Hand-over note after my visit.

The customer moulds pool fittings and sells them through garden and pool shops. Buyers keep asking for a cleaner, and the firm wants its own: a corded robot that cleans the floor of an above-ground pool by itself and collects the dirt. They plan 20,000 a year.

**Where it works**
- Pools up to 7.5 m across with 1.3 m of water, a 1.4 m wall and a vinyl liner that must not be marked.
- The supply box stands on the ground, 2 m from the wall. It is already bought: 24 V DC, 150 W, two wires and no data line. It can swap polarity on a timer.
- Chlorinated water, summer sun, IP68 at 2 m.

**What it must do**
- Cover the floor in a two-hour run without the owner steering.
- Filter 19 cubic metres an hour, stop grains of 0.2 mm and hold 2.5 litres of debris.
- Let the owner empty it without tools.
- Run empty of water within 15 s of being lifted out.

**Handling and safety**
- One person lifts it: 7 kg at most without the cord. Each lifting point takes 200 N.
- 550 x 500 x 350 mm at most, so that it fits their shop shelving.
- No opening over 8 mm may lead to a dangerous moving part.

**Money and factory**
- Works cost of 110 euros at most, without the supply box.
- They neither wind motors nor cut gears. Assembly is by hand with power screwdrivers.
- The toolroom is small, so every extra mould has to earn its place.

# The design

**1. What the pool asks of the robot**

- Cord: 7.6 m to the foot of the far wall, 1.5 m over the near wall and 2 m along the ground make 11.1 m. I take 12.2 m.
- Pressure: 2 m of water is 20 kPa.
- Lifting: 5.8 kg of robot and 7.5 litres of water weigh 130 N, so one handle rated at 200 N can carry it full.
- Flow: 19 m³/h through a 53 mm bore (2,206 mm²) runs at 2.4 m/s.

**2. Push with water, because the wheels have no grip**

The robot displaces about 4.4 litres, so 5.8 kg weighs 14 N under water. Floats on the cord and trapped air take off about 6 N. On slippery vinyl, with a friction of 0.4, the remaining 8 N gives driven wheels some 3 N of pull. They would also need a second motor, a reducer and more seals.

The filtered water is moving anyway. At full flow its jet gives 5.3 kg/s x 2.4 m/s = 13 N, whatever the grip. The outlets rise 18°, so the reaction also presses the robot down.

**3. Reverse with two wires**

One propeller with a swivelling outlet needs an actuator and a signal. I put a propeller on each end of one motor shaft, each facing its own outlet. Swapping polarity swaps the working end, and suction holds the other outlet's flap shut. The price is an idle propeller that churns behind that flap.

**4. Come back along another line**

A gyro and a steered outlet would need electronics in the water. Instead the front axle swings 5° each way about an upright pin, between the ends of its slots. With 314 mm between axles, the path has a radius of 314 / tan 5° = 3.6 m.

The pin stands 25 mm off the centre line. A 10 N push against a wall therefore swings the axle with 0.25 N·m. Wheel drag alone gives far less. Each nozzle is also bent 12° and can be turned by hand to bias the course.

**5. Find room for the dirt**

One flat basket under the pump would have about 60 mm of height. At 211 x 263 mm its walls measure 0.057 m². Two baskets, one on each side of the pump, have 0.128 m² of wall. Raising the pump 75 mm to match would lift the top of the cord guard from 312 to 387 mm, over the limit.

Each basket is 221 x 76 x 127 mm, with 150 micron mesh. Hinged flaps on its inlets keep the dirt in when the pump stops.

**6. Open from above**

A door underneath means turning a wet robot over. Here the shell lifts off with the pump, and the baskets stay in the chassis. Two over-centre latches hold it, each with its hook pin 3 mm past the line of the lever pin.

Sponge gaskets under the basket lids are squeezed from 6 to 4 mm. They seal the baskets and keep the latches taut. Lifted full, each latch carries about half of 10 kg, or 50 N, and the gasket's push of about 35 N.

**7. Keep the motor dry and the shaft straight**

- Motor: a bought 63 mm brushed set, 24 V, 150 W, 0.35 N·m at 2,800 rpm. It drives directly, so there are no gears.
- Torque needed, estimated: 0.13 N·m for the working propeller, 0.19 for the idle one and 0.025 for the seals. The sum is 0.345.
- Shaft: 316, 10 mm at the bearings, 8 at the seals and 6.5 at the propellers. At the 0.9 N·m peak, the 5.75 mm left beside the drive flat sees 16T/πd³ = 24 MPa.
- Bearings: two 6900, for a propeller thrust of about 10 N.
- Housing: a glass-filled PBT can. Each cap has a 2.5 mm O-ring squeezed to about 2.0 and a twin-lip shaft seal. At 2 m, water presses each cap onto the can with 77 N, so depth doesn't load the screws.

**8. Size the axle at its hole**

The front half of the robot, 28 N in air, rests on a boss at the pin. The wheels carry the axle 169 and 219 mm away, so the moment is 28 x 169 x 219 / 388 = 2.7 N·m. In 12 mm bar with a 5.3 mm hole that gives 45 MPa, or 134 MPa in a knock of three times the weight. In 10 mm bar the knock gives over 300 MPa, and annealed 316 yields at about 205.

The 140 mm wheels run on plain wet bores with 0.3 mm of play. Soft TPE tyres and nylon bristles touch the liner.

**9. Lift it out and let it drain**

Twenty-four floor windows of 10 x 16 mm give 3,760 mm². Suction holds silicone flaps over them, and the water's weight opens them.

Beyond each axle's tunnel, the end of the tub keeps 0.18 litres to itself. One 4 mm hole would take about 50 s to empty it. Two windows of 4 x 16 mm, under a silicone flap of their own, take about 5 s.

The handles lean out 31°. A 200 N lift therefore tips each foot joint, and the worst of a handle's four screws sees about 250 N.

**10. Make few moulds do much**

At 20,000 a year, moulding pays. Most parts serve both ends or both sides, turned half round, so 29 moulds give 67 mouldings. This serves the cost aim and the small toolroom.

- Shell, handles, outlets, hubs: ASA, for sun.
- Chassis and inlet channels: ABS. It costs less and is mostly shaded by the shell.
- Latches, plugs, bushes, inlet flaps: acetal, for sliding in water.
- Baskets: PP moulded round die-cut mesh.
- Propellers, clamps, keepers: glass-filled PP.
- Axles and shaft: 316 bar, sawn and turned. The shaft's bearing seats and seal tracks are ground.
- Bought: motor set, bearings, seals, gland, cord, scrubber strips, knobs, screws.

Mouldings carry draft, and side holes lie where a slide can form them. The shell's four holes for the collar screws are drilled.

**Cord**

Two 1.5 mm² cores enter through an M20 gland on top. A crimped ferrule bears on the gland, so a pull goes into the thread and not into the cores. The neck below is potted. Inside the can, the cores run past the stator in a moulded duct to a small suppressor board.

**Assembly**

1. Pot the cord into the can, then fit stator, rotor, brush gear and caps. Leak-test.
2. Add propellers and shrouds.
3. Screw handles, outlets and latch keepers to the shell.
4. Thread the cord through shell and gland, clamp the pump in the shell and tighten the gland. Then fit the finger screen and the basket lids.
5. Fit channels, drain flaps, scrubbers, axles and levers to the chassis.
6. Drop in the baskets, lower the shell, and fit hooks and wheels.
7. Thread the floats on the cord and splice on the plug's lead.

**Service**

The owner opens two latches, lifts off the shell and takes out the baskets. Wheels come off with one screw each. Cord and motor can are potted together, so they are one spare part.

**Check**

- 20,000 a year, assembled by hand: not shown. Moulding suits it, but 67 x 20,000 = 1.34 million mouldings need press time, and each robot has 54 screws to drive, beside pressing, soldering and gluing. Both times have to be worked out.
- Pool and cord reach: met, 12.2 m against 11.1 m.
- Supply: met for 24 V and two wires. The 150 W is open: 0.345 / 0.35 x 150 = 148 W rests on estimated torques, so the current must be measured with the clutches fitted. Whether the box gives the 15 A of each start is to be tested. The cord drops 0.28 Ω x 6.25 A = 1.8 V, which costs some pump speed.
- Flow of 19 m³/h: missed. I estimate 17 at best and perhaps 12. The finger bars cover 17% of the bore. A tank test must settle it. Each propeller needs a one-way clutch in its hub, so that the idle one's 0.19 N·m is free for a steeper pitch. That can lift 17 to 19, at about 0.13 x (19/17)³ = 0.18 N·m, but not 12; whether a clutch fits the 13 mm hub and outlasts wet grit is still to be shown.
- Grains of 0.2 mm: missed. The mesh is 150 micron, but a 3 mm air vent in each basket lid and the shell's vents let some water past it. So does the joint between shell and chassis, 0.3 mm wide at the skirt and only 86 mm above the floor; it needs a seal. The chassis's six open 4 mm holes drain only the hollows at its sides, outside the shell's inner walls. Each lid vent needs a float valve, because wet mesh would hold the air in; its float and seat have to be worked out and tested with grit. Suction shuts the silicone flap over the drain windows at each end of the tub, which has to be tested with grit too. The shell's vents stay open: they let in air as the water drains, and sit at least 160 mm above the pool floor, where little sand floats.
- Debris: met. Two baskets of 208 x 65 x 115 mm inside their grids hold 3.1 litres, or 2.8 beside the inlets and their flaps' swing, against 2.5.
- Emptying without tools: met, with two hand levers and lift-out baskets.
- Draining in 15 s: to be tested; I expect under 10.
- Floor coverage in two hours: to be tested. The axle's swing on wheel drag alone is the doubt.
- IP68 at 2 m, sun and chlorine, marks on the liner: to be tested.
- Mass: 5.8 kg estimated against 7; to be weighed.
- Size: met, 473 x 443 x 312 mm with the front axle swung, against 550 x 500 x 350.
- 200 N on a handle: to be tested, because the shell round its feet is not calculated.
- Openings: met at the outlets as drawn, with 7.8 mm at most beside their bars; that leaves 0.2 mm for moulding tolerance, so the first mouldings must be gauged. Through the 10 mm drain windows or with the shell lifted off, met too: the screen's slots are 6.6 mm wide. Past the ends of the basket lids, over 20 mm would stand open above its top edge, so fences hang from the shell's roof to 3 mm above that edge, with a 6 mm slit in the middle for the air. The slots, some 13,500 mm² or six times the bore, then carry the water alone, which may cost some flow.
- 110 euros: not costed; parts and assembly have to be priced before release. One motor, passive steering and repeated parts serve it.

The weakest point is motor torque: 0.345 N·m needed against 0.35 rated leaves almost no margin. With the clutches and the pitch for 19 m³/h, the need would be 0.18 + 0.025 = 0.205, if the estimate of 17 holds. Heat is the next doubt: at full load 150 - 103 = 47 W must leave through a sealed plastic can. The winding's temperature over a two-hour run has to be calculated, then measured, before release.

**To do next**

The model below still lacks these changes. All three hold up its release.

1. Fit the clutches, find the pitch in the tank, and ask the customer about any flow still missing.
2. Fit the valves in the lid vents, then see whether the robot still sinks and drains.
3. Seal the joint between shell and chassis.

design.py (build123d, millimetres) builds the pieces and their assembly, and ends with product, the parts list, where each made piece names the folder of its shop programs. Its other words: bodies: what moves as one, the first standing still; joins: how the copies of a body hold; joints: a tree, each at 0 in the pose drawn; after: joints that move first; holds_by: the pair that keeps a setting, or hand, or load; flexible: thin and springy; stops: copies that meet at the end of a range; followers: pushed along until they touch; rolls: how it runs on the floor; cables: drawn only; order: each copy with the way it comes from, and how far; show: about six seconds of the product at work; comes_out: pulls right out; along: threaded on before the wire is fixed; in_place: wound, tied or threaded where it sits; limbs: a latch, tab or flap that bends as part of its piece; yearly: how many are made in a year; spec: the ratings, loads, sizes and flows of such a product; turn: leaves its place by turning; drives: what moves each axis. Part 1 of 3:

FILE: design.py
"""Jet-driven cleaner for the floor of above-ground pools. x along the travel, y across, z up."""

import math
from functools import cache

from build123d import *


ENDS = (0, 180)  # both ends and both sides are alike: the second is the first, turned about z
SIGNS = (1, -1)
CORNERS = [(sx, sy) for sx in SIGNS for sy in SIGNS]
DRAFT = 0.6

# Screws for plastics: No. 8 (4.2 x 16) and No. 6 (3.5 x 13)
BIG_SCREW, BIG_PILOT, BIG_CLEAR, BIG_BOSS = (4.2, 16, 8, 3.5), 3.3, 4.6, 8.4
SMALL_SCREW, SMALL_PILOT, SMALL_CLEAR, SMALL_BOSS = (3.5, 13, 6.6, 2.9), 2.8, 3.9, 7.4
SHORT_SCREW = (3.5, 9.5, 6.6, 2.9)
KNURL = 0.2  # a pin's knurl stands so much over its diameter

# Wheels and axles
WHEEL_R, AXLE_X, AXLE_D, AXLE_EDGE = 70, 157, 12, 0.5
HUB_Y, HUB_W, HUB_R, HUB_FACE_R, HUB_WALL = 176, 36.5, 62.8, 60, 2.4
TYRE_BORE_R, HUB_BARB = 61.4, (63.9, 5)  # the tyre is stretched 2.2% over the rim, and over a barb on it (radius, z)
HUB_SEAT, HUB_DISH, HUB_BOSS, HUB_BORE, HUB_WAIST = 27.5, 29.5, 10, 12.3, 18
HUB_RIBS, HUB_FINS, TYRE_LUGS, TYRE_CROWN, TYRE_W, LUG_TIP, SCALLOP_W = 10, 4, 14, 18, 37, 40, (12, 22.5)
FIN, FIN_FOOT, FIN_TOP = [(25, 40), (40, 48), (64, 69), (64, 111)], 3, (33.8, 36.2)  # (radius, angle): point, curved edge, straight edge
PLUG_D, PLUG_HEAD, PLUG_KEY = 33, 3.4, 8
AXLE_END, AXLE_THREAD, PLUG_BARREL, PLUG_FLOOR, WHEEL_SCREW = 197.5, (4, 9, 3.3, 12), 6.5, 2.5, (4, 8, 7, 4)  # M4 x 8
STEER, KINGPIN_D, KINGPIN_HOLE, KINGPIN_L, KINGPIN_Z = 5, 5, 5.3, 26, 62.5
KINGPIN_Y, KINGPIN_BOSS = 25, 10.5  # off the centre line, so that the wheels' drag swings the axle over at each reversal
BUSH_Y, BUSH_D, BUSH_FLANGE, WASHER_Y, WASHER_T = 154.3, 17, -1.5, 163.3, 2.5
CLIP_GROOVE, CLIP_SLOT, CLIP_T = 11.5, 1.1, 1  # DIN 471, 12 x 1

# Shell
SHELL_WALL = 2.5
ROOF_Z, ROOF_R_ALONG, ROOF_R_ACROSS = 213, 805, 650
FENDER_Z, FENDER_R, FENDER_Y, FENDER_SLOPE, HOOD_RISE = 221, 256, 179, 0.26, 4
SIDE_Y, SIDE_Z, SIDE_DRAFT = 182, 128, 2
END_X, END_R, SKIRT_Z = 215, 480, 86
END_PROFILE = [(0, SKIRT_Z), (-4.4, 112), (-7.2, 138), (-8, 158), (-8.6, 200)]  # (out from the skirt, z)
BROW, BROW_T = [(-9.5, 165), (5, 190)], 5.2  # the roof's overhang at each end; cut back underneath to an even wall
LINER_Y, LINER_T, LINER_X, SEAT_Z = 155, 1.2, (108, 184), 122  # the inner side wall's outer face, and its thickness at the lower edge
SILL_Z, SILL_X, SILL_END = 140.5, 39, (72, 136)
ARCH = [(92, 129), (125, 148), (174, 156)]
BLISTER_Y, BLISTER_Z, BLISTER_R, BLISTER_X, BLISTER_BLEND = 164, 133, 39, 72, 6
GLAND_Z, GLAND_D, MOUND_TOP_R, MOUND_FOOT_R = 225, 20, 20, 37
CROWN_HOLE = 27.4  # takes the motor's neck, and the gap round that vents the dome
RECESS_Y, RECESS_LIP, RECESS_LEAN, RECESS_FALL, RECESS_FLOOR = 67, (212, 182), 20, 13, 41
VENT_D, VENTS, FENDER_VENT_Y, END_VENT = 2.6, (187, 84), 170, (145, 162)

# Handles
HANDLE_FOOT, HANDLE_LEAN = (111, 187), 31
HANDLE_SPAN, HANDLE_RISE, HANDLE_TOP_R, HANDLE_CORNER_R, HANDLE_SPLAY = 98, 80, 310, 40, 4.5
HANDLE_W, HANDLE_T, HANDLE_WALL, HANDLE_BEVEL = 24.5, 16.5, 3, 4
HANDLE_SCREWS = [(sx * (HANDLE_SPAN - 0.5), sy * 4.7) for sx, sy in CORNERS]

# Outlets: each nozzle is bent, and is turned in its collar to bias the robot's course
JET_ROOT, JET_RISE, JET_BEND, JET_SKEW, JET_SEAT = (142, 160.5), 18, 17.5, 12, 20
JET_BORE, JET_SPIGOT, JET_FLANGE, JET_RING, JET_RIM, JET_GROOVE = 53, 58.6, 69, 62, 4.6, 0.8
COLLAR_R, COLLAR_H, COLLAR_FLAT, COLLAR_WALL, COLLAR_SCREW_R = 41.5, 19, (36, 37.5), 2.4, 35.3  # flats: below, and under the knob
NOZZLE_Z = COLLAR_H + 1.8  # where the nozzle stands on its spigot
KNOB_Z, KNOB_H, KNOB_STUD, KNOB_PITCH, KNOB_NUT = 10.6, 10.5, 10, 0.8, (5, 8, 4.7)
GUARD_BARS, BAR_PITCH, BAR = 5, 9, (1.6, 8)  # gaps under 8, too narrow for a child's finger
NOZZLE_TURN, JET_TOOTH = (-45, 80), (5, 27.3)  # a tooth in the shell (width, tip's radius) stops the nozzle where its flap still falls shut
JET_LUG, JET_LUG_ENTRY = (10, 2.4, 31.1), -70  # the spigot's bayonet lug (width, thickness, radius) passes the collar only beyond that stop
FLAP_HINGE, FLAP_KNUCKLE, FLAP_R, FLAP_T, FLAP_TAIL, FLAP_OPEN = (28, 2.4), 22, 28.5, 2.2, 3.4, 75

# Chassis
TUB_WALL, FLOOR_Z, TUB_X, TUB_Y, TUB_DRAFT, RIM_Z = 2.4, 27, 206.8, 153.5, 1, 108
BULGE_Y, POCKET_X, POCKET_Y, NOSE_X = 181, 30, 167, 18
BULGE = [(FLOOR_Z, 54, 48, 39), (60, 63, 56, 47), (94, 75, 66, 57), (110, 88, 76, 64), (SEAT_Z, 102, 88, 70)]  # (z, x at the wall, at the knee, at the face)
TUNNEL_Z, COVER_Z, COVER_W, COVER_Y = 79.4, 91, 32, (13, 128)
SLOT_Y = TUB_Y - (SEAT_Z - WHEEL_R) * math.tan(math.radians(TUB_DRAFT))
SLOT_L = 2 * ((SLOT_Y + KINGPIN_Y) * math.tan(math.radians(STEER)) + AXLE_D / 2 / math.cos(math.radians(STEER)))  # its ends stop the axle
SLOT_H = AXLE_D + 1.6  # the king pin's boss carries the weight, so the axle swings without rubbing here
PORT_X, PORT_L, PORT_W, PORT_Z = 74, 35, 54, 43
INLET_L, INLET_W, INLET_H, INLET_SCREWS = 262, 48, 13, (-48, 0, 48)
SCRUBBER_Y, SCRUBBER_L, SCRUBBER_W, SCRUBBER_SCREW, SCRUBBER_BACK, TUFT_L = 75, 136, 12, 45, 6, 22
DRAIN_FLAP, DRAIN_FLAP_R, DRAIN_FLAP_HOLE, DRAIN_SEAT, DRAIN_OPEN = (70, 124, 1.5), 3, 9, 1.2, 40  # each scrubber clamps a flap, down to two spacers of that height
DRAIN_WINDOW, DRAIN_X, DRAIN_PITCH, DRAIN_ROW = (10, 16), 25, 20, 6  # 3800 mm2 in all: the tub's 7.5 litres run out in under 10 s
SCRUBBER_Z = FLOOR_Z - DRAIN_SEAT
DRAIN_D, DRAINS = 4, [(-24, 159.5), (0, 159.5), (24, 159.5)]  # one in each cell that the flaps don't empty
END_DRAIN, END_WINDOW, END_FLAP = (185, 15), (4, 16), (8, 54, 1)  # two windows beyond each axle's tunnel, under a flap that hangs on a screw between them

# Latches: (y, z) of the lever's pin and of the hook's pin, which lies 3 further in, past dead centre, when the lever is shut
LEVER_PIN, HOOK_PIN, PIN_D = (190, 112), (187, 99), 3
KEEPER_Z, KEEPER_Y, KEEPER_W, KEEPER_WALL, KEEPER_BACK, KEEPER_SCREW_X = 127, 188.8, 11, 2.4, 132, 34.5
HOOK_BACK, HOOK_BARB, HOOK_LIP_T = 2, 1.2, 2.5  # the barb drops behind the keeper's ridge
HOOK_PLAY = 0.1  # the gaskets take up this and the pins' play, which leaves 0.3 of stretch at dead centre
KEEPER_MID, KEEPER_FLOOR = KEEPER_Y - KEEPER_W / 2, SEAT_Z + 0.4
LEVER_OPEN, HOOK_OPEN = 90, 167

# Baskets
BASKET_Y, BASKET_Z, BASKET_L, BASKET_W, BASKET_H, FRAME_T = 93.5, 40, 221, 76, 127, 2.2
FRAME_Y, END_FRAME_X, WINDOW_L, WINDOW_PITCH, WINDOW_ROWS = 33.8, 105.5, 46, 51, [(12, 59), (65, 108)]
TAB_W, END_TABS, FLOOR_TABS, MESH_T, MESH_LAP = 10, (30, 104), (-90, 0, 90), 0.3, 3.5
BASKET_FLOOR, CHIMNEY_H, VALVE_T, VALVE_OPEN = PORT_Z - BASKET_Z, 10, 1.6, 60
VALVE_HINGE = (WINDOW_PITCH, BASKET_FLOOR + 2 + CHIMNEY_H + VALVE_T / 2)
END_RIB, BASKET_PLAY = 2.6, 0.5
GASKET, GASKET_R, GASKET_SQUEEZE = (223, 80, 6), 3, 2  # each lid's sponge gasket presses on the rim with about 35 N, and so keeps a latch taut
LID_Z, LID_T, LID_SCREW_X = BASKET_Z + BASKET_H + GASKET[2] - GASKET_SQUEEZE, 2, 60
LID_PLUG, LID_LEAD, LID_VENT = (2 * END_FRAME_X - 1, 2 * FRAME_Y - 1), (3, 5), 3
LIP_GAP, LIP_T, LIP_H, LIP_LEAD = 0.2, 1.6, 10, (0.8, 2)  # the lid's lips, outside its gasket

# Pump
PUMP_Z, CAN_X, CAN_R, CAN_END_R, CAN_MOUTH_R, CAN_BORE_R, CAN_STEP_X = 156, 72, 34.5, 38.2, 39.6, 35.05, 39.3
STATOR_R, STATOR_X, ARMATURE_R, STACK_X, COMMUTATOR_R = 31.5, 33, 20, 25, 10
YOKE_T, AIR_GAP, SLOT_ROOT, SLOT_TOP = 4, 0.6, (10.4, 1.4), (18, 3.4)  # the armature's slots: (radius, half width)
LUG_R, LUG_L, CAP_T, CAP_H, SPIGOT_R, SPIGOT_L = 42, 13, 3, 17, 35.25, 7
O_RING, O_RING_ROOM = (70, 2.5), 3.3
BEARING, BEARING_Z, WAVE_WASHER, SEAL, SEAL_Z, SEAL_GRIP = (10, 22, 6), -1, (17.8, 21.6, 0.4, 1.2), (8, 19, 7), 9.7, 0.25
BEARING_SEAT = BEARING[1] + 0.01  # the middle of H7
SHAFT_D, SHAFT_END, SHAFT_THREAD, SHAFT_PITCH, SHAFT_TIP, RELIEF, SHAFT_EDGE = BEARING[0], 131, 5, 0.8, 0.6, (3.8, 1.6), 0.3
SEAT_D, SEAT_X, SHAFT_FLAT, SEAL_LEAD = 6.5, (105, 121), 2.5, 2.5  # the propeller's seat passes clear through the seal, which then rides up a cone
BEARING_X, ROTOR_GROOVE, SLEEVE_R = CAN_X + BEARING_Z, 9.6, 6.5  # DIN 471, 10 x 1, between the armature's sleeve and each bearing
TRACK_X = BEARING_X + BEARING[2] + 1  # where the shaft steps down to the seal's track
MOTOR_KEY = (4, 1.2)  # keys in the can clock the magnets and the brushes, and so hold the timing on neutral
PROP_D, PROP_HUB, PROP_L, PROP_PITCH, PROP_BLADES, BLADE_RISE, BLADE_SWEEP, BLADE_W = 58, 13, 15.8, 58, 3, 11, 58, (3.4, 5.5)
BLADE_CAMBER = 10  # degrees by which a blade's middle lies off the helix
SHROUD_Z, SHROUD_R, SHROUD_FOOT, SHROUD_BELL = 26, 29.8, 2, 4
BRUSH_X, BRUSH, BOARD_X, BOARD_T, BOARD_R, BOARD_FLAT, BOARD_HOLE = 45.8, (5, 8, 12), 50, 1.6, 32, 29.5, 22
BRUSH_WIRE, BRUSH_COIL_D, BRUSH_COILS = 0.3, 4.5, 8  # the spring is soft, and 23 long when free, so that it still presses a worn carbon
BOARD_SCREWS, CORD_SOCKET, BRUSH_PADS, PIGTAIL_R = [(-18, 18), (14, -22)], 16.5, (27, -10), 19.5
HOLD_BACK, HOLD_BACK_D = [(s * 13, 0) for s in SIGNS], 1.2  # holes for two pins that hold the carbons back until they are over the commutator
CLAMP_X, CLAMP_W, CLAMP_Y, CLAMP_Z, CLAMP_DRAW = 24, 14, 43, 19, 0.3
EAR_Z = CLAMP_Z - CLAMP_DRAW  # a clamp's ears stand short of their bosses, so that its screws draw it tight on the can
SCREEN_R, SCREEN_T, SCREEN_X, SCREEN_Z, SCREEN_SCREW = 48.5, 1.8, 131, 24, (102, 60)  # its ends stand 2 off the outlets' recesses
FENCE_X, FENCE_Y, FENCE_T, FENCE_GAP, FENCE_SLIT = 133, 51.5, 1.2, 3, 6  # hangs from the roof over the screen's edge, and keeps fingers from reaching over it
GLAND_THREAD, GLAND_WASHER, WASHER_SQUEEZE, FERRULE = 10, (GLAND_D, 25, 1.5), 0.3, (14.5, 7)
NECK_TOP, NECK_THREAD, NECK_BORE, NECK_THROAT, NECK_LEDGE = GLAND_Z - GLAND_WASHER[2] + WASHER_SQUEEZE - PUMP_Z, 11, 18.4, 16, 40
BUNG_T, BUNG_HOLES, SHEATH_END, DUCT = 3, [(0, 3 * s) for s in SIGNS], 47, (7.4, 3.05)
POTTING_Z, FERRULE_Z = (NECK_LEDGE + BUNG_T, 56), GLAND_Z - GLAND_THREAD - FERRULE[1] - PUMP_Z

CORD_D, LEAD_D, CORE_D = 11.5, 8, 3
GUARD_START, GUARD_L, GUARD_BEND, GUARD_HEADING, GUARD_TURNS = 24, 66, 60, 62, 8
FLOAT_L, FLOAT_D, FLOAT_END_D, FLOAT_FLARE, FLOAT_WALL = 120, 62, 44, 12, 2
FLOATS = [((45, 264, 179), 106, -29), ((-114, 354, FLOAT_D / 2), 196, 0)]  # (centre, heading, climb)
COIL_CENTRE, COIL_R, COIL_START, COIL_LAYERS, COIL_FAN, COIL_LEAN = (-359, 191), 82, 110, (4, 3, 4, 3, 4, 3), 2.4, 2
SLEEVE, SLEEVE_L = ((-425, -29, 7), -33, 0), 50
CONNECTOR, CONNECTOR_L = ((-321, -101, 14.5), -41, 0), 68


def sin(angle):
    return math.sin(math.radians(angle))


def cos(angle):
    return math.cos(math.radians(angle))


def tan(angle):
    return math.tan(math.radians(angle))


def level(z, x=0, y=0, down=False):
    """A level plane that looks up, or down."""
    return Plane((x, y, z), (1, 0, 0), (0, 0, -1 if down else 1))


def outline(points, plane=Plane.XZ):
    """A closed outline; a third number rounds that corner."""
    area = sum(a[0] * b[1] - b[0] * a[1] for a, b in zip(points, [*points[1:], points[0]]))
    with BuildSketch(plane) as sketch:
        Polygon(*[p[:2] for p in (points if area > 0 else points[::-1])], align=None)
        for u, v, radius in [p for p in points if len(p) > 2]:
            fillet(sketch.vertices().sort_by_distance((u, v, 0))[0], radius)
    return sketch.sketch


def oblong(length, width, plane, radius=0):
    with BuildSketch(plane) as sketch:
        RectangleRounded(length, width, radius) if radius else Rectangle(length, width)
    return sketch.sketch


def disc(diameter, plane):
    with BuildSketch(plane) as sketch:
        Circle(diameter / 2)
    return sketch.sketch


def post(plane, diameter, length, draft=DRAFT):
    """A round boss or core pin that stands on the plane and narrows by its draft."""
    if not draft:
        return Solid.make_cylinder(diameter / 2, length, plane)
    return Solid.make_cone(diameter / 2, diameter / 2 - length * tan(draft), length, plane)


@cache
def tapered(length, width, height, draft, radius):
    block = Solid.extrude(oblong(length, width, Plane.XY, radius).face(), (0, 0, height))
    return block.draft(block.faces().sort_by(Axis.Z)[1:-1], Plane.XY, draft) if draft else block


def pad(plane, length, width, height, draft=DRAFT, radius=0):
    """A rib, pad or pocket that stands on the plane and narrows by its draft."""
    return plane.location * tapered(length, width, height, draft, radius)


def sector(radius, low, high, start, end):
    """A slice about z, between two heights and two angles."""
    return Solid.make_cylinder(radius, high - low, Plane((0, 0, low), (cos(start), sin(start), 0), (0, 0, 1)), end - start)


def pilot(plane, diameter, depth):
    """The cored hole for a screw that forms its own thread."""
    return post(plane, diameter + 0.1, depth, 0.5)


def aimed(point, heading, climb):
    """A plane at the point, whose z runs along the heading and climb."""
    return Plane(point, (-sin(heading), cos(heading), 0), (cos(heading) * cos(climb), sin(heading) * cos(climb), sin(climb)))


def shifted(plane, u, v, w=0):
    """The plane, moved along its own axes."""
    return Plane(plane.from_local_coords((u, v, w)), plane.x_dir, plane.z_dir)


def turned(shape, angle):
    return shape.rotate(Axis.Z, angle)


JET = aimed((JET_ROOT[0], 0, JET_ROOT[1]), 0, JET_RISE)  # z along the jet, y up
GRIP = aimed((HANDLE_FOOT[0], 0, HANDLE_FOOT[1]), 0, 90 - HANDLE_LEAN)  # z up the handle's legs
MOUTH = Plane((0, 0, JET_BEND), (cos(JET_SKEW), 0, -sin(JET_SKEW)), (sin(JET_SKEW), 0, cos(JET_SKEW))).offset(JET_SEAT)  # the flap's seat on the nozzle
SHAFT = aimed((0, 0, PUMP_Z), 0, 0)  # z along the pump shaft, y up


# ---------------------------------------------------------------- shell


def ease(t):
    t = min(max(t, 0), 1)
    return t * t * (3 - 2 * t)


def roof_height(x, y):
    """A dome that blends into an arched fender on each side and a low hood over each outlet."""
    dome = ROOF_Z - x * x / (2 * ROOF_R_ALONG) - y * y / (2 * ROOF_R_ACROSS)
    fender = FENDER_Z - x * x / (2 * FENDER_R) - FENDER_SLOPE * (FENDER_Y - abs(y)) - dome
    hood = HOOD_RISE * ease((abs(x) - 94) / 26) * ease((88 - abs(y)) / 30) * ease((180 - abs(x)) / 50)
    return dome + (fender + math.hypot(fender, 2.5)) / 2 + hood


@cache
def roof():
    return Face.make_surface_from_array_of_points([[(x, y, roof_height(x, y)) for y in range(-192, 193, 8)] for x in range(-232, 233, 8)], tol=0.15, min_deg=3)


def under_roof(depth):
    return Solid.extrude(Pos(0, 0, -depth) * roof(), (0, 0, -260))


def end_plane():
    """The bowed ends are turned about an upright axis through this plane's origin."""
    return Plane((END_X - END_R, 0, 0), (0, -1, 0), (-1, 0, 0))


def bowed(profile):
    """A profile of the end, turned about the bow's axis."""
    with BuildPart() as end:
        revolve(profile, Axis(end_plane().origin, (0, 0, 1)), 180)
    return end.part


def shell_end(inset):
    """The end wall: a flared skirt under a waist."""
    points = [(END_R + dx - inset, z) for dx, z in END_PROFILE]
    foot, top = (points[0][0] + 2, -10), (points[-1][0] - 0.6, 240)
    with BuildSketch(end_plane()) as profile:
        with BuildLine():
            Spline(*points)
            Polyline(points[-1], top, (0, 240), (0, -10), foot, points[0])
        make_face()
    return bowed(profile.sketch)


def brow():
    """The eave over the end wall; its underside follows the roof's edge."""
    (x0, z0), (x1, z1) = BROW
    wall = lambda y: math.sqrt((END_R + END_PROFILE[-2][0]) ** 2 - y * y) + END_X - END_R
    with BuildPart() as eave:
        with BuildSketch(Plane.YZ.offset(140)):
            with BuildLine():
                under = Spline(*[(y, min(roof_height(wall(y), y) - BROW_T, 200) - (wall(y) - 140) * tan(1)) for y in range(-190, 191, 19)])
                Polyline(under @ 1, (190, 230), (-190, 230), under @ 0)
            make_face()
        extrude(amount=100, dir=(cos(1), 0, sin(1)))
        add(bowed(outline([(END_R + x0, z0), (END_R + x1, z1), (END_R + x1, 215), (END_R - 15, 215), (END_R - 15, z0)], end_plane())), mode=Mode.INTERSECT)
    return eave.part


@cache
def shell_hull(inset):
    low, high = [SIDE_Y - inset - (z - SIDE_Z) * tan(SIDE_DRAFT) for z in (-5, 235)]
    with BuildPart() as hull:
        extrude(outline([(-low, -5), (low, -5), (high, 235), (-high, 235)], Plane.YZ), amount=228, both=True)
        add(under_roof(inset), mode=Mode.INTERSECT)
        if inset == 0:
            fillet([e for e in hull.edges() if e.center().Z > 200 and abs(e.center().Y) > 170], 2.5)
        ending = shell_end(inset) if inset else shell_end(0) + brow()
        for end in ENDS:
            add(turned(ending, end), mode=Mode.INTERSECT)
    return hull.part


def blister(inset):
    """The bulge over a latch."""
    tip = SIDE_Y - BLISTER_Y - 1 - inset
    with BuildPart() as bulge:
        with BuildSketch(level(BLISTER_Z, y=BLISTER_Y)):
            with BuildLine():
                ThreePointArc((-BLISTER_X, tip), (0, BLISTER_R - inset), (BLISTER_X, tip))
                Polyline((BLISTER_X, tip), (BLISTER_X, 0), (-BLISTER_X, 0), (-BLISTER_X, tip))
            make_face()
        revolve(axis=Axis((0, BLISTER_Y, BLISTER_Z), (1, 0, 0)), revolution_arc=100)
    return bulge.part


def mound(inset):
    """The seat of the cord's gland."""
    top, foot = MOUND_TOP_R - 0.4 * inset, MOUND_FOOT_R - 0.4 * inset
    with BuildPart() as seat:
        revolve(outline([(0, 200), (foot + 14, 200), (foot + 14, 207 - inset), (foot - 3, 213 - inset, 14), (top, GLAND_Z - inset, 5), (0, GLAND_Z - inset)]))
    return seat.part


def recess(grow):
    """The outlet's recess: floor and back follow the jet, the sides lean out."""
    lip = aimed((RECESS_LIP[0], 0, RECESS_LIP[1]), 0, -RECESS_FALL)
    half = [RECESS_Y + grow / cos(RECESS_LEAN) + up * tan(RECESS_LEAN) for up in (-100, 30)]
    with BuildPart() as pocket:
        extrude(outline([(-half[0], -100), (half[0], -100), (half[1], 30), (-half[1], 30)], lip), amount=130, both=True)
        extrude(oblong(200, 200, shifted(JET, 0, 100 - RECESS_FLOOR - grow, -grow)), amount=120, mode=Mode.INTERSECT)
        back = pocket.faces().filter_by(JET).sort_by(Axis.X)[0]
        fillet(back.edges().sort_by(Axis.Y)[::3], 9 + grow)
    return pocket.part


def handle_pocket(side, grow):
    foot = shifted(GRIP, side * HANDLE_SPAN, 0, -grow)
    mouth = level(208, HANDLE_FOOT[0] + 12, side * HANDLE_SPAN)
    with BuildPart() as pocket:
        loft([oblong(HANDLE_T + 1.2 + 2 * grow, HANDLE_W + 0.8 + 2 * grow, foot, 2 + grow),
              oblong(HANDLE_T + 20 + 2.2 * grow, 53 + 2.6 * grow, mouth.rotated((0, 0, 90)), 16 + grow)], ruled=True)
    return pocket.part


def liner_face(z):
    """The outer face of the inner side wall that hangs from the roof."""
    return LINER_Y + (z - SKIRT_Z) * tan(0.5)


def liner_section(x):
    """That wall is thinnest along its lower edge, which falls toward the ends, so its root is hardly thicker than the roof."""
    edge = SEAT_Z - (abs(x) - LINER_X[0]) * (SEAT_Z - SKIRT_Z - 2) / (LINER_X[1] - LINER_X[0])
    inner = [(liner_face(z) - LINER_T - 2 * (z - edge) * tan(0.5), z) for z in (230, 70)]
    return outline([(liner_face(70), 70), (liner_face(230), 230), *inner], Plane.YZ.offset(x))


def sill():
    """All that lies under the side wall's lower edge: two wheel arches and the sill between them."""
    with BuildPart() as below:
        with BuildSketch(Plane.XZ):
            with BuildLine():
                Line((0, SILL_Z), (SILL_X, SILL_Z))
                TangentArc((SILL_X, SILL_Z), SILL_END, tangent=(1, 0))
                Line(SILL_END, ARCH[0])
                ThreePointArc(*ARCH)
                Polyline(ARCH[-1], (176.5, 150), (184, 148), (300, 148), (300, -20), (0, -20))
                mirror(about=Plane.YZ)
            make_face()
        extrude(amount=300, both=True)
        extrude(outline([(liner_face(-30), -30), (300, -30), (300, 200), (liner_face(200), 200)], Plane.YZ), amount=310, both=True, mode=Mode.INTERSECT)
    return below.part


def shell_room(inset):
    """What the shell encloses at that depth under its skin."""
    with BuildPart() as room:
        add(shell_hull(inset))
        add([mound(inset), *[turned(blister(inset), end) for end in ENDS]])
        if inset == 0:
            fillet([e for e in room.edges() if abs(e.center().Y) > 170 and abs(e.center().X) < BLISTER_X - 5 and SILL_Z < e.center().Z < BLISTER_Z + BLISTER_R], BLISTER_BLEND)
        for end in ENDS:
            add([turned(cut, end) for cut in (recess(inset), handle_pocket(1, inset), handle_pocket(-1, inset))], mode=Mode.SUBTRACT)
    return room.part


SHELL_BOSSES = [  # (x, y, z of the end) for motor clamps, screen and basket lids
    *[(sx * CLAMP_X, sy * CLAMP_Y, PUMP_Z + CLAMP_Z) for sx, sy in CORNERS],
    *[(sx * SCREEN_SCREW[0], sy * SCREEN_SCREW[1], PUMP_Z + SCREEN_Z) for sx, sy in CORNERS],
    *[(sx * LID_SCREW_X, sy * BASKET_Y, LID_Z + LID_T) for sx, sy in CORNERS],
]
KEEPER_BOSSES = [level(SILL_Z, sx * KEEPER_SCREW_X, sy * KEEPER_MID) for sx, sy in CORNERS]  # under the blisters


def shell_ribs():
    """Inner side walls, motor saddles, fences and bosses."""
    middle, tip = LINER_X
    seat = [(middle, SEAT_Z), (tip, SKIRT_Z + 2), (tip, SKIRT_Z - 6)]
    with BuildPart() as liner:
        loft([liner_section(x) for x in (-200, -middle, middle, 200)], ruled=True)
        extrude(outline([*seat, (tip, 60), (-tip, 60), *[(-x, z) for x, z in seat[::-1]]]), amount=200, both=True, mode=Mode.SUBTRACT)
    with BuildPart() as ribs:
        for sx in SIGNS:
            add(pad(level(PUMP_Z + CLAMP_Z + 3, sx * CLAMP_X), 1.6, 2 * CLAMP_Y - 4, 50, -0.5))
        add(post(SHAFT.offset(-50), 2 * CAN_R, 100, 0), mode=Mode.SUBTRACT)
        add(pad(level(PUMP_Z + CAN_END_R + 0.5, down=True), 100, 13, 10, -10), mode=Mode.SUBTRACT)  # clears the can's wire duct
        add([turned(liner.part, end) for end in ENDS])
        for sx, sy in CORNERS:  # fences; the slit between two of them lets the air through to the crown
            add(pad(level(PUMP_Z + SCREEN_Z + FENCE_GAP, sx * (FENCE_X + FENCE_SLIT / 2) / 2, sy * FENCE_Y), FENCE_X - FENCE_SLIT / 2, FENCE_T, 50, -0.5))
        for x, y, z in SHELL_BOSSES:
            add(post(level(z, x, y), BIG_BOSS - 0.4, 230 - z, -0.5))
        add([post(place, SMALL_BOSS - 0.2, 35, -0.5) for place in KEEPER_BOSSES])
    return ribs.part


def jet_hole():
    """The outlet's hole, with the tooth that stops the nozzle."""
    width, tip = JET_TOOTH
    foot = Plane(JET.from_local_coords((0, -tip - 4, -SHELL_WALL / 2)), JET.x_dir, JET.y_dir)
    return post(JET.offset(-3), JET_SPIGOT + 0.8, 3.5, 0) - pad(foot, width + 8 * tan(3), 6, 4, 3)


COLLAR_HOLES = [shifted(JET, s * COLLAR_SCREW_R, 0, -3) for s in SIGNS]


def end_vents(length=9):
    return [post(aimed((179, s * END_VENT[0], END_VENT[1]), 0, 0), VENT_D, length, -1) for s in SIGNS]


def roof_holes():
    """For the motor's neck and the handles' screws, and vents that let air out and water into the handles as the robot sinks."""
    seats = [(GRIP.from_local_coords((u, v, -SHELL_WALL / 2)), BIG_CLEAR + 0.6) for u, v in HANDLE_SCREWS]
    seats += [(GRIP.from_local_coords((s * (HANDLE_SPAN + 3.5), 0, -SHELL_WALL / 2)), VENT_D) for s in SIGNS]
    vents = [(sx * VENTS[0], sy * VENTS[1]) for sx, sy in CORNERS] + [(0, s * FENDER_VENT_Y) for s in SIGNS]
    return [post(level(GLAND_Z - 5), CROWN_HOLE, 6, 0),
            *[post(level(p.Z - 3.5, s * p.X, p.Y), d, 7, 0) for p, d in seats for s in SIGNS],
            *[post(level(roof_height(x, y) - 4, x, y), VENT_D, 6, 0) for x, y in vents]]


@cache
def shell_moulding():
    with BuildPart() as inside:
        add(shell_room(SHELL_WALL))
        add(shell_ribs(), mode=Mode.SUBTRACT)
    with BuildPart() as shell:
        add(shell_room(0))
        add(inside.part, mode=Mode.SUBTRACT)
        add([turned(sill(), end) for end in ENDS], mode=Mode.SUBTRACT)
        split(bisect_by=level(SKIRT_Z))
        holes = [pilot(level(z, x, y), BIG_PILOT, roof_height(x, y) - SHELL_WALL - 1 - z) for x, y, z in SHELL_BOSSES]
        holes += [pilot(place, SMALL_PILOT, 17) for place in KEEPER_BOSSES]
        holes += [*roof_holes(), *[turned(hole, end) for hole in (jet_hole(), *end_vents()) for end in ENDS]]
        add(holes, mode=Mode.SUBTRACT)
    return shell.part


def make_shell():
    with BuildPart() as shell:
        add(shell_moulding())
        add([turned(post(place, SMALL_CLEAR, 4, 0), end) for place in COLLAR_HOLES for end in ENDS], mode=Mode.SUBTRACT)  # drilled
    return shell.part


def handle_arch(out):
    """The handle's centre line, moved outward by out, as a closed outline."""
    foot = HANDLE_SPAN + out / cos(HANDLE_SPLAY)
    with BuildSketch(Plane.XZ) as arch:
        with Locations((0, HANDLE_RISE - HANDLE_TOP_R)):
            Circle(HANDLE_TOP_R + out)
        Polygon(*[(s * (foot - z * tan(HANDLE_SPLAY)), z) for s, z in ((-1, -10), (1, -10), (1, 120), (-1, 120))], align=None, mode=Mode.INTERSECT)
        fillet([v for v in arch.vertices() if v.Y > 0 and abs(v.X) > 10], HANDLE_CORNER_R + out)
    return arch.sketch


def handle_bar(outer, inner, inset, bevel, draft=DRAFT):
    """A bar along the arch between two offsets, bevelled on its outer side, narrowing upward."""
    half = HANDLE_W / 2 - inset
    with BuildPart() as bar:
        extrude(handle_arch(outer), amount=half, both=True)
        if bevel:
            chamfer([e for e in bar.edges() if abs(e.center().Y) > half - 0.01 and e.center().Z > 0], bevel)
        if inner is not None:
            extrude(handle_arch(inner), amount=HANDLE_W, both=True, mode=Mode.SUBTRACT)
        extrude(outline([(s * (half - 0.05 - z * tan(draft)), z) for s, z in ((-1, 0), (1, 0), (1, 100), (-1, 100))], Plane.YZ), amount=130, both=True, mode=Mode.INTERSECT)
    return bar.part


HANDLE_SEAM = HANDLE_WALL - HANDLE_T / 2


def make_handle():
    """A channel, open to the inside of the arch."""
    with BuildPart() as handle:
        add(handle_bar(HANDLE_T / 2, HANDLE_SEAM, 0, HANDLE_BEVEL))
        add(handle_bar(HANDLE_T / 2 - HANDLE_WALL, None, HANDLE_WALL, HANDLE_BEVEL - 1.2), mode=Mode.SUBTRACT)
    return handle.part


def make_handle_liner():
    """Closes the channel and takes the screws; a tongue locates it for solvent welding."""
    with BuildPart() as liner:
        add(handle_bar(HANDLE_SEAM, -HANDLE_T / 2, 0, 0))
        add(handle_bar(HANDLE_SEAM + 1, HANDLE_SEAM - 1, HANDLE_WALL + 0.1, 0))
        for u, v in HANDLE_SCREWS:  # bosses
            add([post(level(0, u, v), BIG_BOSS - 0.7, 18), pad(level(0, u - math.copysign(3.6, u), v), 6, 3.6, 18)])
        add([pilot(level(0, u, v), BIG_PILOT, 16) for u, v in HANDLE_SCREWS], mode=Mode.SUBTRACT)
        add([post(level(HANDLE_RISE, 0, 6 * s, down=True), VENT_D + 0.2, HANDLE_T) for s in SIGNS], mode=Mode.SUBTRACT)  # let the air out
    return liner.part


# ---------------------------------------------------------------- outlets (z along the jet, y up)


def collar_body(inset):
    low, high = [[flat - inset - z * tan(DRAFT) for z in (-1, 30)] for flat in COLLAR_FLAT]
    with BuildPart() as body:
        revolve(outline([(0, 0), (COLLAR_R - inset, 0), (COLLAR_R - 2.5 - inset, COLLAR_H - inset, 5 - inset), (0, COLLAR_H - inset)]))
        extrude(outline([(-low[0], -1), (high[0], -1), (high[1], 30), (-low[1], 30)], Plane.YZ), amount=50, both=True, mode=Mode.INTERSECT)
    return body.part


def knob_hole(length=6):
    return post(aimed((0, COLLAR_FLAT[1] - 3, KNOB_Z), 90, 0), 5.4, length, 0)


def make_outlet_collar():
    with BuildPart() as room:
        add(collar_body(COLLAR_WALL))
        add([post(level(0, s * COLLAR_SCREW_R), SMALL_BOSS, COLLAR_H, -0.5) for s in SIGNS], mode=Mode.SUBTRACT)
        add([pad(level(0, s * 5.1, COLLAR_FLAT[1] - 3.8), 1.6, 7, COLLAR_H, -0.5) for s in SIGNS], mode=Mode.SUBTRACT)  # trap the knob's nut
    with BuildPart() as collar:
        add(collar_body(0))
        add(room.part, mode=Mode.SUBTRACT)
        add([post(level(-1), JET_SPIGOT + 0.5, COLLAR_H + 2, 0), knob_hole()], mode=Mode.SUBTRACT)
        add(sector(JET_LUG[2] + 0.3, COLLAR_H - COLLAR_WALL - 1, COLLAR_H + 1, JET_LUG_ENTRY - 101, JET_LUG_ENTRY - 79), mode=Mode.SUBTRACT)  # lets the spigot's lug in
        add([pilot(level(0, s * COLLAR_SCREW_R), SMALL_PILOT, 14) for s in SIGNS], mode=Mode.SUBTRACT)
    return collar.part


def flap_pin_hole(diameter, start=-FLAP_KNUCKLE, length=2 * FLAP_KNUCKLE):
    return post(aimed((start, *FLAP_HINGE), 0, 0), diameter, length, 0)


def spigot_notch():
    """The room for the shell's tooth."""
    half = math.degrees(math.atan2(JET_TOOTH[0] / 2, JET_TOOTH[1]))
    return sector(JET_SPIGOT / 2 + 1, -SHELL_WALL - 1, 0.3, -90 - NOZZLE_TURN[1] - half, -90 - NOZZLE_TURN[0] + half)


def make_outlet_spigot():
    """Turns in the collar, where its lug keeps it until the collar is unscrewed. The knob clamps it in its groove, and bars across its bore keep fingers from the propeller."""
    width, thick, reach = JET_LUG
    r, floor, flange = JET_SPIGOT / 2, JET_SPIGOT / 2 - JET_GROOVE, JET_FLANGE / 2
    groove = [(r, KNOB_Z - 2.9), (floor, KNOB_Z - 2.7), (floor, KNOB_Z + 2.7), (r, KNOB_Z + 2.9)]
    with BuildPart() as bore:
        add(post(level(-SHELL_WALL), JET_BORE + 0.3, 30))
        add([pad(level(NOZZLE_Z, (k - (GUARD_BARS - 1) / 2) * BAR_PITCH, down=True), BAR[0], JET_SPIGOT, BAR[1], 1) for k in range(GUARD_BARS)], mode=Mode.SUBTRACT)
    with BuildPart() as spigot:
        revolve(outline([(0, -SHELL_WALL), (r - 0.6, -SHELL_WALL), (r, 0.6 - SHELL_WALL), *groove, (r, COLLAR_H), (flange, COLLAR_H + 0.1), (flange - 0.05, NOZZLE_Z + 0.8, 0.8), (0, NOZZLE_Z + 0.8)]))
        add(pad(aimed((0, 1 - r, COLLAR_H - COLLAR_WALL - 0.2 - thick / 2), -90, 0), width, thick, 4, 1) & post(level(0), 2 * reach, COLLAR_H, 0))
        add([bore.part, spigot_notch()], mode=Mode.SUBTRACT)
        add(post(level(NOZZLE_Z, (NOZZLE_Z - JET_BEND) * tan(JET_SKEW)), JET_SPIGOT + 0.8, 1, -3), mode=Mode.SUBTRACT)  # locates the nozzle
    return spigot.part


def make_outlet_nozzle():
    """z = 0 at the flap's seat; the other end is mitred."""
    bore, neck, ring = JET_BORE / 2, JET_SPIGOT / 2 - 0.4, JET_RING / 2
    up, out = FLAP_HINGE
    stop = up + (out * cos(FLAP_OPEN) - FLAP_T / 2) / sin(FLAP_OPEN)  # the flap's tail lands on this edge
    with BuildPart() as nozzle:
        revolve(outline([(bore - 0.3, -30), (neck - 0.3, -30), (neck, -JET_RIM), (ring, -JET_RIM, 0.5), (ring - 0.1, JET_RIM, 0.8), (FLAP_R + 0.6, JET_RIM), (FLAP_R + 0.5, 0), (bore, 0)]))
        for s in SIGNS:  # ears of the flap's hinge
            add(pad(level(-JET_RIM, s * (FLAP_KNUCKLE / 2 + 1.9), up + 0.3), 3.4, 4.6, 2 * JET_RIM, DRAFT, 0.8))
        add(pad(level(-1.8, 0, stop + 3), FLAP_KNUCKLE - 3.4, 5.95, 2, -1), mode=Mode.SUBTRACT)
        add(pad(level(0, 0, up), FLAP_KNUCKLE + 0.5, 10, 6, -DRAFT), mode=Mode.SUBTRACT)
        add(flap_pin_hole(1.96), mode=Mode.SUBTRACT)
        split(bisect_by=Plane(MOUTH.location.inverse() * Pos(0, 0, NOZZLE_Z)))
    return nozzle.part


def make_outlet_flap():
    """z = 0 on its seat."""
    up, out = FLAP_HINGE
    with BuildPart() as flap:
        revolve(outline([(0, 0), (FLAP_R, 0), (FLAP_R - 0.2, FLAP_T + 2, 0.6), (FLAP_R - 1.9, FLAP_T + 2), (FLAP_R - 2.1, FLAP_T), (0, FLAP_T)]))
        add(pad(level(FLAP_T, 0, up - 5.2), 29, 1.8, 2, 3))  # the rim's straight top
        add(pad(level(FLAP_T, 0, up + 5.7), 2 * FLAP_R, 20, 3, -3), mode=Mode.SUBTRACT)
        add(pad(level(0, 0, up + 6.6), 2 * FLAP_R, 20, 3, -3), mode=Mode.SUBTRACT)
        add(pad(level(0, 0, up - 2), FLAP_KNUCKLE, 4, FLAP_T, 0))
        add(post(aimed((-FLAP_KNUCKLE / 2, up, out), 0, 0), 4.2, FLAP_KNUCKLE, 0))
        extrude(oblong(FLAP_KNUCKLE - 4, FLAP_TAIL, level(out, 0, up + FLAP_TAIL / 2)), amount=FLAP_T / 2, both=True)  # tail: stops the flap wide open
        add(flap_pin_hole(2.25), mode=Mode.SUBTRACT)
    return flap.part


def make_nozzle_knob():
    """Lobed knob with an M5 stud; z = 0 is the stud's tip."""
    with BuildPart() as knob:
        add(post(level(0), KNOB_NUT[0], KNOB_STUD, 0))
        revolve(outline([(0, 0), (10, 0), (10, 1.8, 0.8), (6.5, 3), (0, 3)], shifted(Plane.XZ, 0, KNOB_STUD)))
        with BuildSketch(level(KNOB_STUD + 2)):
            Circle(9.5)
            with PolarLocations(12.8, 6):
                Circle(4.6, mode=Mode.SUBTRACT)
        extrude(amount=KNOB_H - 2)
        add(post(level(KNOB_STUD + KNOB_H, down=True), 13, 1.5, 20), mode=Mode.SUBTRACT)
        revolve(outline([(0, -1.5), (5.2, -1.5), (4, 0, 3), (0, 0)], shifted(Plane.XZ, 0, KNOB_STUD + KNOB_H)))
    return knob.part


# ---------------------------------------------------------------- chassis

BOW_R = END_R - END_X  # added to an x on the centre line, it gives the radius of the bowed end


def tub(inset, top=SEAT_Z):
    """The tub at that depth under its skin. Above the ledge the end walls lean in outside, under the shell's skirt."""
    floor, r = FLOOR_Z + inset, BOW_R + TUB_X - inset
    side = [TUB_Y - inset - (SEAT_Z - z) * tan(TUB_DRAFT) for z in (floor, top)]
    lean = -0.4 if inset < TUB_WALL else 0.3
    with BuildPart() as end:
        revolve(outline([(0, floor), (r - 2.2, floor, 16 - inset), (r, SKIRT_Z - 1), (r + lean * (top - SKIRT_Z) / 36, top), (0, top)], end_plane()), Axis(end_plane().origin, (0, 0, 1)), 180)
    with BuildPart() as body:
        extrude(outline([(-side[0], floor, 4 - inset), (side[0], floor, 4 - inset), (side[1], top), (-side[1], top)], Plane.YZ), amount=220, both=True)
        for angle in ENDS:
            add(turned(end.part, angle), mode=Mode.INTERSECT)
    return body.part


def bumper():
    """The ledge that the shell's skirt stands over, with its lip, and the ribs that guide the skirt."""
    r, edge, top = BOW_R + TUB_X, BOW_R + END_X, SKIRT_Z - 0.3
    axis = Axis(end_plane().origin, (0, 0, 1))
    with BuildPart() as rib:
        loft([oblong(6, 2, level(top - 1, TUB_X + 2)), oblong(1.8, 1.4, level(RIM_Z - 1, TUB_X - 0.1))], ruled=True)
    with BuildPart() as ledge:
        revolve(outline([(r - 1, top), (edge, top), (edge - 0.5, top - 13), (edge - 2.4, top - 13), (edge - 2.6, top - TUB_WALL), (r - 1, top - TUB_WALL)], end_plane()), axis, 180)
        side = [TUB_Y - 0.5 - (SEAT_Z - z) * tan(TUB_DRAFT) for z in (60, 100)]
        extrude(outline([(-side[0], 60), (side[0], 60), (side[1], 100), (-side[1], 100)], Plane.YZ), amount=220, both=True, mode=Mode.INTERSECT)
        add([rib.part.rotate(axis, 2.8 * k) for k in range(-5, 6)])
    return ledge.part


def bulge(inset, over=0):
    """The hollow buttress between the wheels, with the latch's pocket."""
    sections, x = [], 1.15 * inset
    for z, wall, knee, face in BULGE:
        half = [(wall + 3 - x, TUB_Y - 4), (knee - x, POCKET_Y - 2 - inset / 2), (face - 1 - 1.2 * x, BULGE_Y + 1)]
        z = max(z, FLOOR_Z + inset) + over * (z == SEAT_Z)
        sections.append(outline([*half, *[(-u, v) for u, v in half[::-1]]], level(z)))
    with BuildPart() as body:
        loft(sections)
        add(pad(level(SEAT_Z + 5, down=True), 300, 2 * (BULGE_Y - inset + 5 * tan(TUB_DRAFT)), 110, TUB_DRAFT), mode=Mode.INTERSECT)
        add(pad(level(SEAT_Z + 5, 0, POCKET_Y + 20, down=True), 2 * (POCKET_X + inset), 40 + 2 * inset, 110, -DRAFT), mode=Mode.SUBTRACT)
    return body.part


def tunnel(inset):
    """The axle's tunnel, open below, with its two raised covers. One of them hides the boss that bears on the axle round the king pin."""
    top = TUNNEL_Z - inset
    half = [SLOT_L / 2 + TUB_WALL + 0.8 - inset + (top - z) * tan(1) for z in (FLOOR_Z - 5, top)]
    with BuildPart() as body:
        extrude(outline([(AXLE_X - half[0], FLOOR_Z - 5), (AXLE_X + half[0], FLOOR_Z - 5), (AXLE_X + half[1], top, 3.4 - inset), (AXLE_X - half[1], top, 3.4 - inset)]), amount=TUB_Y + 5, both=True)
        if inset:  # it runs out against the bowed end walls, and the side walls close its ends
            for s in SIGNS:
                extrude(outline([(170, s * 139), (182.3, s * 139), (178, s * 152), (170, s * 152)], level(FLOOR_Z - 5)), amount=top - FLOOR_Z + 4, taper=0.5)
            side = [TUB_Y - inset - 1.7 + (TUNNEL_Z - z) * tan(DRAFT) for z in (0, 100)]
            extrude(outline([(-side[0], 0), (side[0], 0), (side[1], 100), (-side[1], 100)], Plane.YZ), amount=220, both=True, mode=Mode.INTERSECT)
        for s in SIGNS:
            add(pad(level(COVER_Z - inset, AXLE_X, s * sum(COVER_Y) / 2, down=True), COVER_W - 2 * inset, COVER_Y[1] - COVER_Y[0] - 2 * inset, COVER_Z - TUNNEL_Z + 1, -3))
        if inset:  # the boss, and ribs that take a wheel's knock off the king pin
            add(post(level(WHEEL_R + AXLE_D / 2, AXLE_X, KINGPIN_Y), KINGPIN_BOSS, COVER_Z - WHEEL_R, -0.5), mode=Mode.SUBTRACT)
            add([pad(level(COVER_Z, AXLE_X + s * (AXLE_D / 2 + 10.25), KINGPIN_Y, down=True), 20, TUB_WALL, COVER_Z - KINGPIN_Z + 2, 0.5) for s in SIGNS], mode=Mode.SUBTRACT)
    return body.part


def rim(drop=0):
    """All that lies above the chassis's rim."""
    edge = [(103, SEAT_Z - drop), (116, 117 - drop), (186, RIM_Z - drop), (300, RIM_Z - drop), (300, 200)]
    with BuildPart() as above:
        extrude(outline([*edge, *[(-x, z) for x, z in edge[::-1]]]), amount=300, both=True)
    return above.part


NOSE = [(POCKET_Y - 1, SEAT_Z), (187, SEAT_Z), (197.3, 118), (197.2, LEVER_PIN[1] + 4.5), (195.3, LEVER_PIN[1] + 4.5), (195.2, LEVER_PIN[1] - 5.2, 5), (183.7, LEVER_PIN[1] - 5.2),
        (HOOK_PIN[0] - 3.5, HOOK_PIN[1]), (183.4, 84), (POCKET_Y - 2, 76)]


def latch_nose():
    """The lever's bracket: two cheeks under a roof. Its beak stops the lever open, its cheeks shut."""
    with BuildPart() as nose:
        extrude(outline(NOSE, Plane.YZ), amount=NOSE_X, both=True)
        add(pad(level(SEAT_Z, 0, 180, down=True), 2 * NOSE_X, 80, 50, 0.5), mode=Mode.INTERSECT)
        hollow = [(POCKET_Y - 3, 70), (193.2, 70), (192.8, 117.2), (186.5, SEAT_Z - TUB_WALL), (POCKET_Y - 3, SEAT_Z - TUB_WALL)]
        with BuildSketch(Plane.YZ):
            Polygon(*hollow, align=None)
        core = extrude(amount=NOSE_X, both=True, mode=Mode.PRIVATE)
        add(core & pad(level(SEAT_Z, 0, 180, down=True), 2 * NOSE_X - 6.6, 80, 60, -0.5), mode=Mode.SUBTRACT)
    return nose.part


def port(x, y, inset):
    """A chimney in the floor that a basket stands on."""
    return pad(level(PORT_Z, x, y, down=True), PORT_L + 2 * (2 - inset), PORT_W + 2 * (2 - inset), PORT_Z - FLOOR_Z - (1 if inset == 0 else -1), -1)


PORTS = [(sx * PORT_X, sy * BASKET_Y) for sx, sy in CORNERS]
FLOOR_BOSSES = [  # (x, y, height) for inlet channels and scrubbers
    *[(sx * PORT_X, y, 18) for sx in SIGNS for y in INLET_SCREWS],
    *[(0, sy * SCRUBBER_Y + sx * SCRUBBER_SCREW, 14) for sx, sy in CORNERS],
]

DRAIN_WINDOWS = [(sx * DRAIN_X, sy * SCRUBBER_Y + (k - (DRAIN_ROW - 1) / 2) * DRAIN_PITCH) for sx, sy in CORNERS for k in range(DRAIN_ROW)]


def drains():
    holes = [turned(post(level(FLOOR_Z, x, y), DRAIN_D, TUB_WALL + 0.5, 0), end) for x, y in DRAINS for end in ENDS]
    holes += [pad(level(FLOOR_Z, sx * END_DRAIN[0], sy * END_DRAIN[1]), *END_WINDOW, TUB_WALL + 0.5, -1, 1.5) for sx, sy in CORNERS]
    return holes + [pad(level(FLOOR_Z, x, y), *DRAIN_WINDOW, TUB_WALL + 0.5, -1, 2) for x, y in DRAIN_WINDOWS]


def chassis_side_holes(length=8):
    """Axle slots and the lever's pin holes on one side, with the way that each core is drawn."""
    slots = [pad(aimed((s * AXLE_X, TUB_Y - 6, WHEEL_R), 90, 0), SLOT_L, SLOT_H, length, 0, 3) for s in SIGNS]
    pins = [([post(aimed((s * (NOSE_X - 4), *LEVER_PIN), 90 - 90 * s, 0), PIN_D - 0.04, length, 0)], Vector(s, 0, 0)) for s in SIGNS]
    return [(slots, Vector(0, 1, 0)), *pins]


@cache
def make_chassis():
    floor = FLOOR_Z + TUB_WALL
    with BuildPart() as guides:  # locate the baskets
        for sx, sy in CORNERS:
            with BuildPart(mode=Mode.PRIVATE) as lug:
                x = sx * (END_FRAME_X + FRAME_T + END_RIB + BASKET_PLAY + 1.1)
                extrude(outline([(sy * BASKET_Y - 18, floor - 1), (sy * BASKET_Y + 18, floor - 1), (sy * BASKET_Y + 14, 76, 12), (sy * BASKET_Y - 14, 76, 12)], Plane.YZ.offset(x)), amount=2, both=True)
                add(pad(level(floor - 1, x, sy * BASKET_Y), 2.4, 50, 50, 0.5), mode=Mode.INTERSECT)
            add(lug.part)
            for s in SIGNS:
                add(pad(level(floor - 1, sx * 43, sy * BASKET_Y + s * (FRAME_Y + FRAME_T + BASKET_PLAY + 1.1)), 22, 2.4, 28, 0.5))
        for s in SIGNS:  # lead-in
            add(pad(level(floor + 27, 0, s * BASKET_Y, down=True), 140, 2 * (FRAME_Y + FRAME_T + BASKET_PLAY + 1.1), 4, 20), mode=Mode.SUBTRACT)
        for s in SIGNS:  # floor ribs
            add(pad(level(floor - 1, 0, s * (SCRUBBER_Y - 2 * DRAIN_PITCH)), 2 * AXLE_X - 47, 1.8, 9, 1))
        add(pad(level(floor - 1), 1.8, 2 * TUB_Y - 6, 9, 1))
    with BuildPart() as hollow:
        add(bulge(TUB_WALL, 1))
        add(pad(level(FLOOR_Z, 0, 0), 400, 2 * TUB_Y, 110, DRAFT).translate((0, 1.6, 0)), mode=Mode.SUBTRACT)
        add([pad(level(FLOOR_Z, s * 15, 160), 3, 30, 100, 0.5) for s in SIGNS], mode=Mode.SUBTRACT)
    with BuildPart() as room:
        add(tub(TUB_WALL, SEAT_Z + 1))
        add([turned(tunnel(0), end) for end in ENDS], mode=Mode.SUBTRACT)
        add([pad(level(TUNNEL_Z - 0.8, sx * (AXLE_X + 35), sy * (TUB_Y - 4.5), down=True), 40, 24, 60, -0.5) for sx, sy in CORNERS], mode=Mode.SUBTRACT)  # where tunnel and end wall meet
        add([guides.part, *[port(x, y, 0) for x, y in PORTS]], mode=Mode.SUBTRACT)
        add([post(level(floor - 1, x, y), BIG_BOSS, height - TUB_WALL + 1) for x, y, height in FLOOR_BOSSES], mode=Mode.SUBTRACT)
        add([post(level(floor - 1, s * END_DRAIN[0]), SMALL_BOSS, 12) for s in SIGNS], mode=Mode.SUBTRACT)  # for the end flaps' screws
    with BuildPart() as chassis:
        add(tub(0))
        for end in ENDS:
            add([turned(part, end) for part in (bulge(0), bumper(), latch_nose())])
        add([room.part, rim()], mode=Mode.SUBTRACT)
        for end in ENDS:
            add([turned(cut, end) for cut in (hollow.part, tunnel(TUB_WALL), *[hole for holes, _ in chassis_side_holes() for hole in holes])], mode=Mode.SUBTRACT)
        add([post(level(FLOOR_Z, x, y, down=True), BIG_BOSS, DRAIN_SEAT) for x, y, _ in [*FLOOR_BOSSES[6:], (0, 0, 0)]])  # the flaps' spacers and the sprue's pad
        holes = [*drains(), *[port(x, y, 2) for x, y in PORTS]]
        holes += [pilot(level(SCRUBBER_Z, x, y), BIG_PILOT, height - 2 + DRAIN_SEAT) for x, y, height in FLOOR_BOSSES]
        holes += [pilot(level(FLOOR_Z, s * END_DRAIN[0]), SMALL_PILOT, 10) for s in SIGNS]
        holes += [post(level(WHEEL_R, s * AXLE_X, s * KINGPIN_Y), KINGPIN_D - 0.06, KINGPIN_Z + KINGPIN_L + 0.5 - WHEEL_R, 0) for s in SIGNS]
        add(holes, mode=Mode.SUBTRACT)
    return chassis.part


def make_inlet_channel():
    """A trough under the floor that spreads the suction across the width."""
    with BuildPart() as channel:
        add(pad(level(0, down=True), INLET_W - 4, INLET_L - 4, INLET_H, -9, 4))
        add(pad(level(-2, down=True), INLET_W - 7.4, INLET_L - 7.4, INLET_H, -9, 2.3), mode=Mode.SUBTRACT)
        add([pad(level(1, 0, s * BASKET_Y, down=True), PORT_L + 0.5, PORT_W + 0.5, 4, 0) for s in SIGNS], mode=Mode.SUBTRACT)
        add([post(level(-3, 0, y), BIG_CLEAR, 4, 0) for y in INLET_SCREWS], mode=Mode.SUBTRACT)
    return channel.part


def make_drain_flap():
    """A rubber sheet, clamped along its middle. Suction holds its wings on the floor's windows; lifted out, the water bends them down."""
    width, length, thick = DRAIN_FLAP
    with BuildPart() as flap:
        with BuildSketch():
            RectangleRounded(width, length, DRAIN_FLAP_R)
            with Locations(*[(0, s * SCRUBBER_SCREW) for s in SIGNS]):
                Circle(DRAIN_FLAP_HOLE / 2, mode=Mode.SUBTRACT)
        extrude(amount=thick)
    return flap.part


def make_end_flap():
    """A small drain flap for the end of the tub, clamped in its middle by one screw."""
    width, length, thick = END_FLAP
    with BuildPart() as flap:
        with BuildSketch():
            RectangleRounded(width, length, 1.5)
            Circle(SMALL_CLEAR / 2, mode=Mode.SUBTRACT)
        extrude(amount=thick)
    return flap.part


def make_scrubber():
    """Strip brush with one row of soft tufts, which are 2.2 longer than the room under it and trail on the floor."""
    room = SCRUBBER_Z - SCRUBBER_BACK
    trail = math.sqrt((TUFT_L - room / 2) ** 2 - (room / 2) ** 2)
    with BuildPart() as tuft:
        loft([disc(d, level(-SCRUBBER_BACK - depth, x)) for d, depth, x in ((4, 0, 0), (5, room / 2, 0), (6.4, room, trail))], ruled=True)
    with BuildPart() as brush:
        extrude(oblong(SCRUBBER_W, SCRUBBER_L, level(0, down=True), 3), amount=SCRUBBER_BACK)
        add([post(level(-SCRUBBER_BACK - 1, 0, s * SCRUBBER_SCREW), BIG_CLEAR, 8, 0) for s in SIGNS], mode=Mode.SUBTRACT)
        add([Pos(0, 7.5 * k) * tuft.part for k in range(-8, 9) if abs(7.5 * k) != SCRUBBER_SCREW])
    return brush.part


# ---------------------------------------------------------------- wheels (z along the axle, outward)


def hub_fins(inset):
    """Swept fins that stand in the dished face, and run out at its rim."""
    point, middle, heel, toe = [(r * cos(a), r * sin(a)) for r, a in FIN]
    sections = []
    for z, grow in ((HUB_DISH - 1, FIN_FOOT), (HUB_W, 0)):
        with BuildSketch(level(z - inset)) as section:
            with BuildLine():
                ThreePointArc(point, middle, heel)
                Polyline(heel, toe, point)
            make_face()
            offset(amount=grow - 0.1 - 0.7 * inset, kind=Kind.INTERSECTION)
        sections.append(section.sketch)
    with BuildPart() as fin:
        loft(sections, ruled=True)
        revolve(outline([(20, 0), (HUB_FACE_R - 2.7, 0), (HUB_FACE_R - 2.7, FIN_TOP[1] - inset), (20, FIN_TOP[0] - inset)]), mode=Mode.INTERSECT)
    return [turned(fin.part, 360 * k / HUB_FINS) for k in range(HUB_FINS)]


def hub_dish():
    """The hollow of the wheel's face."""
    with BuildPart() as dish:
        with BuildSketch(Plane.XZ):
            with BuildLine():
                ThreePointArc((17.2, HUB_DISH), (38, HUB_DISH + 2.9), (HUB_FACE_R - 2, HUB_W))
                Polyline((HUB_FACE_R - 2, HUB_W), (HUB_FACE_R - 2, HUB_W + 2), (0, HUB_W + 2), (0, HUB_DISH), (17.2, HUB_DISH))
            make_face()
        revolve(axis=Axis.Z)
        add(hub_fins(0), mode=Mode.SUBTRACT)
    return dish.part
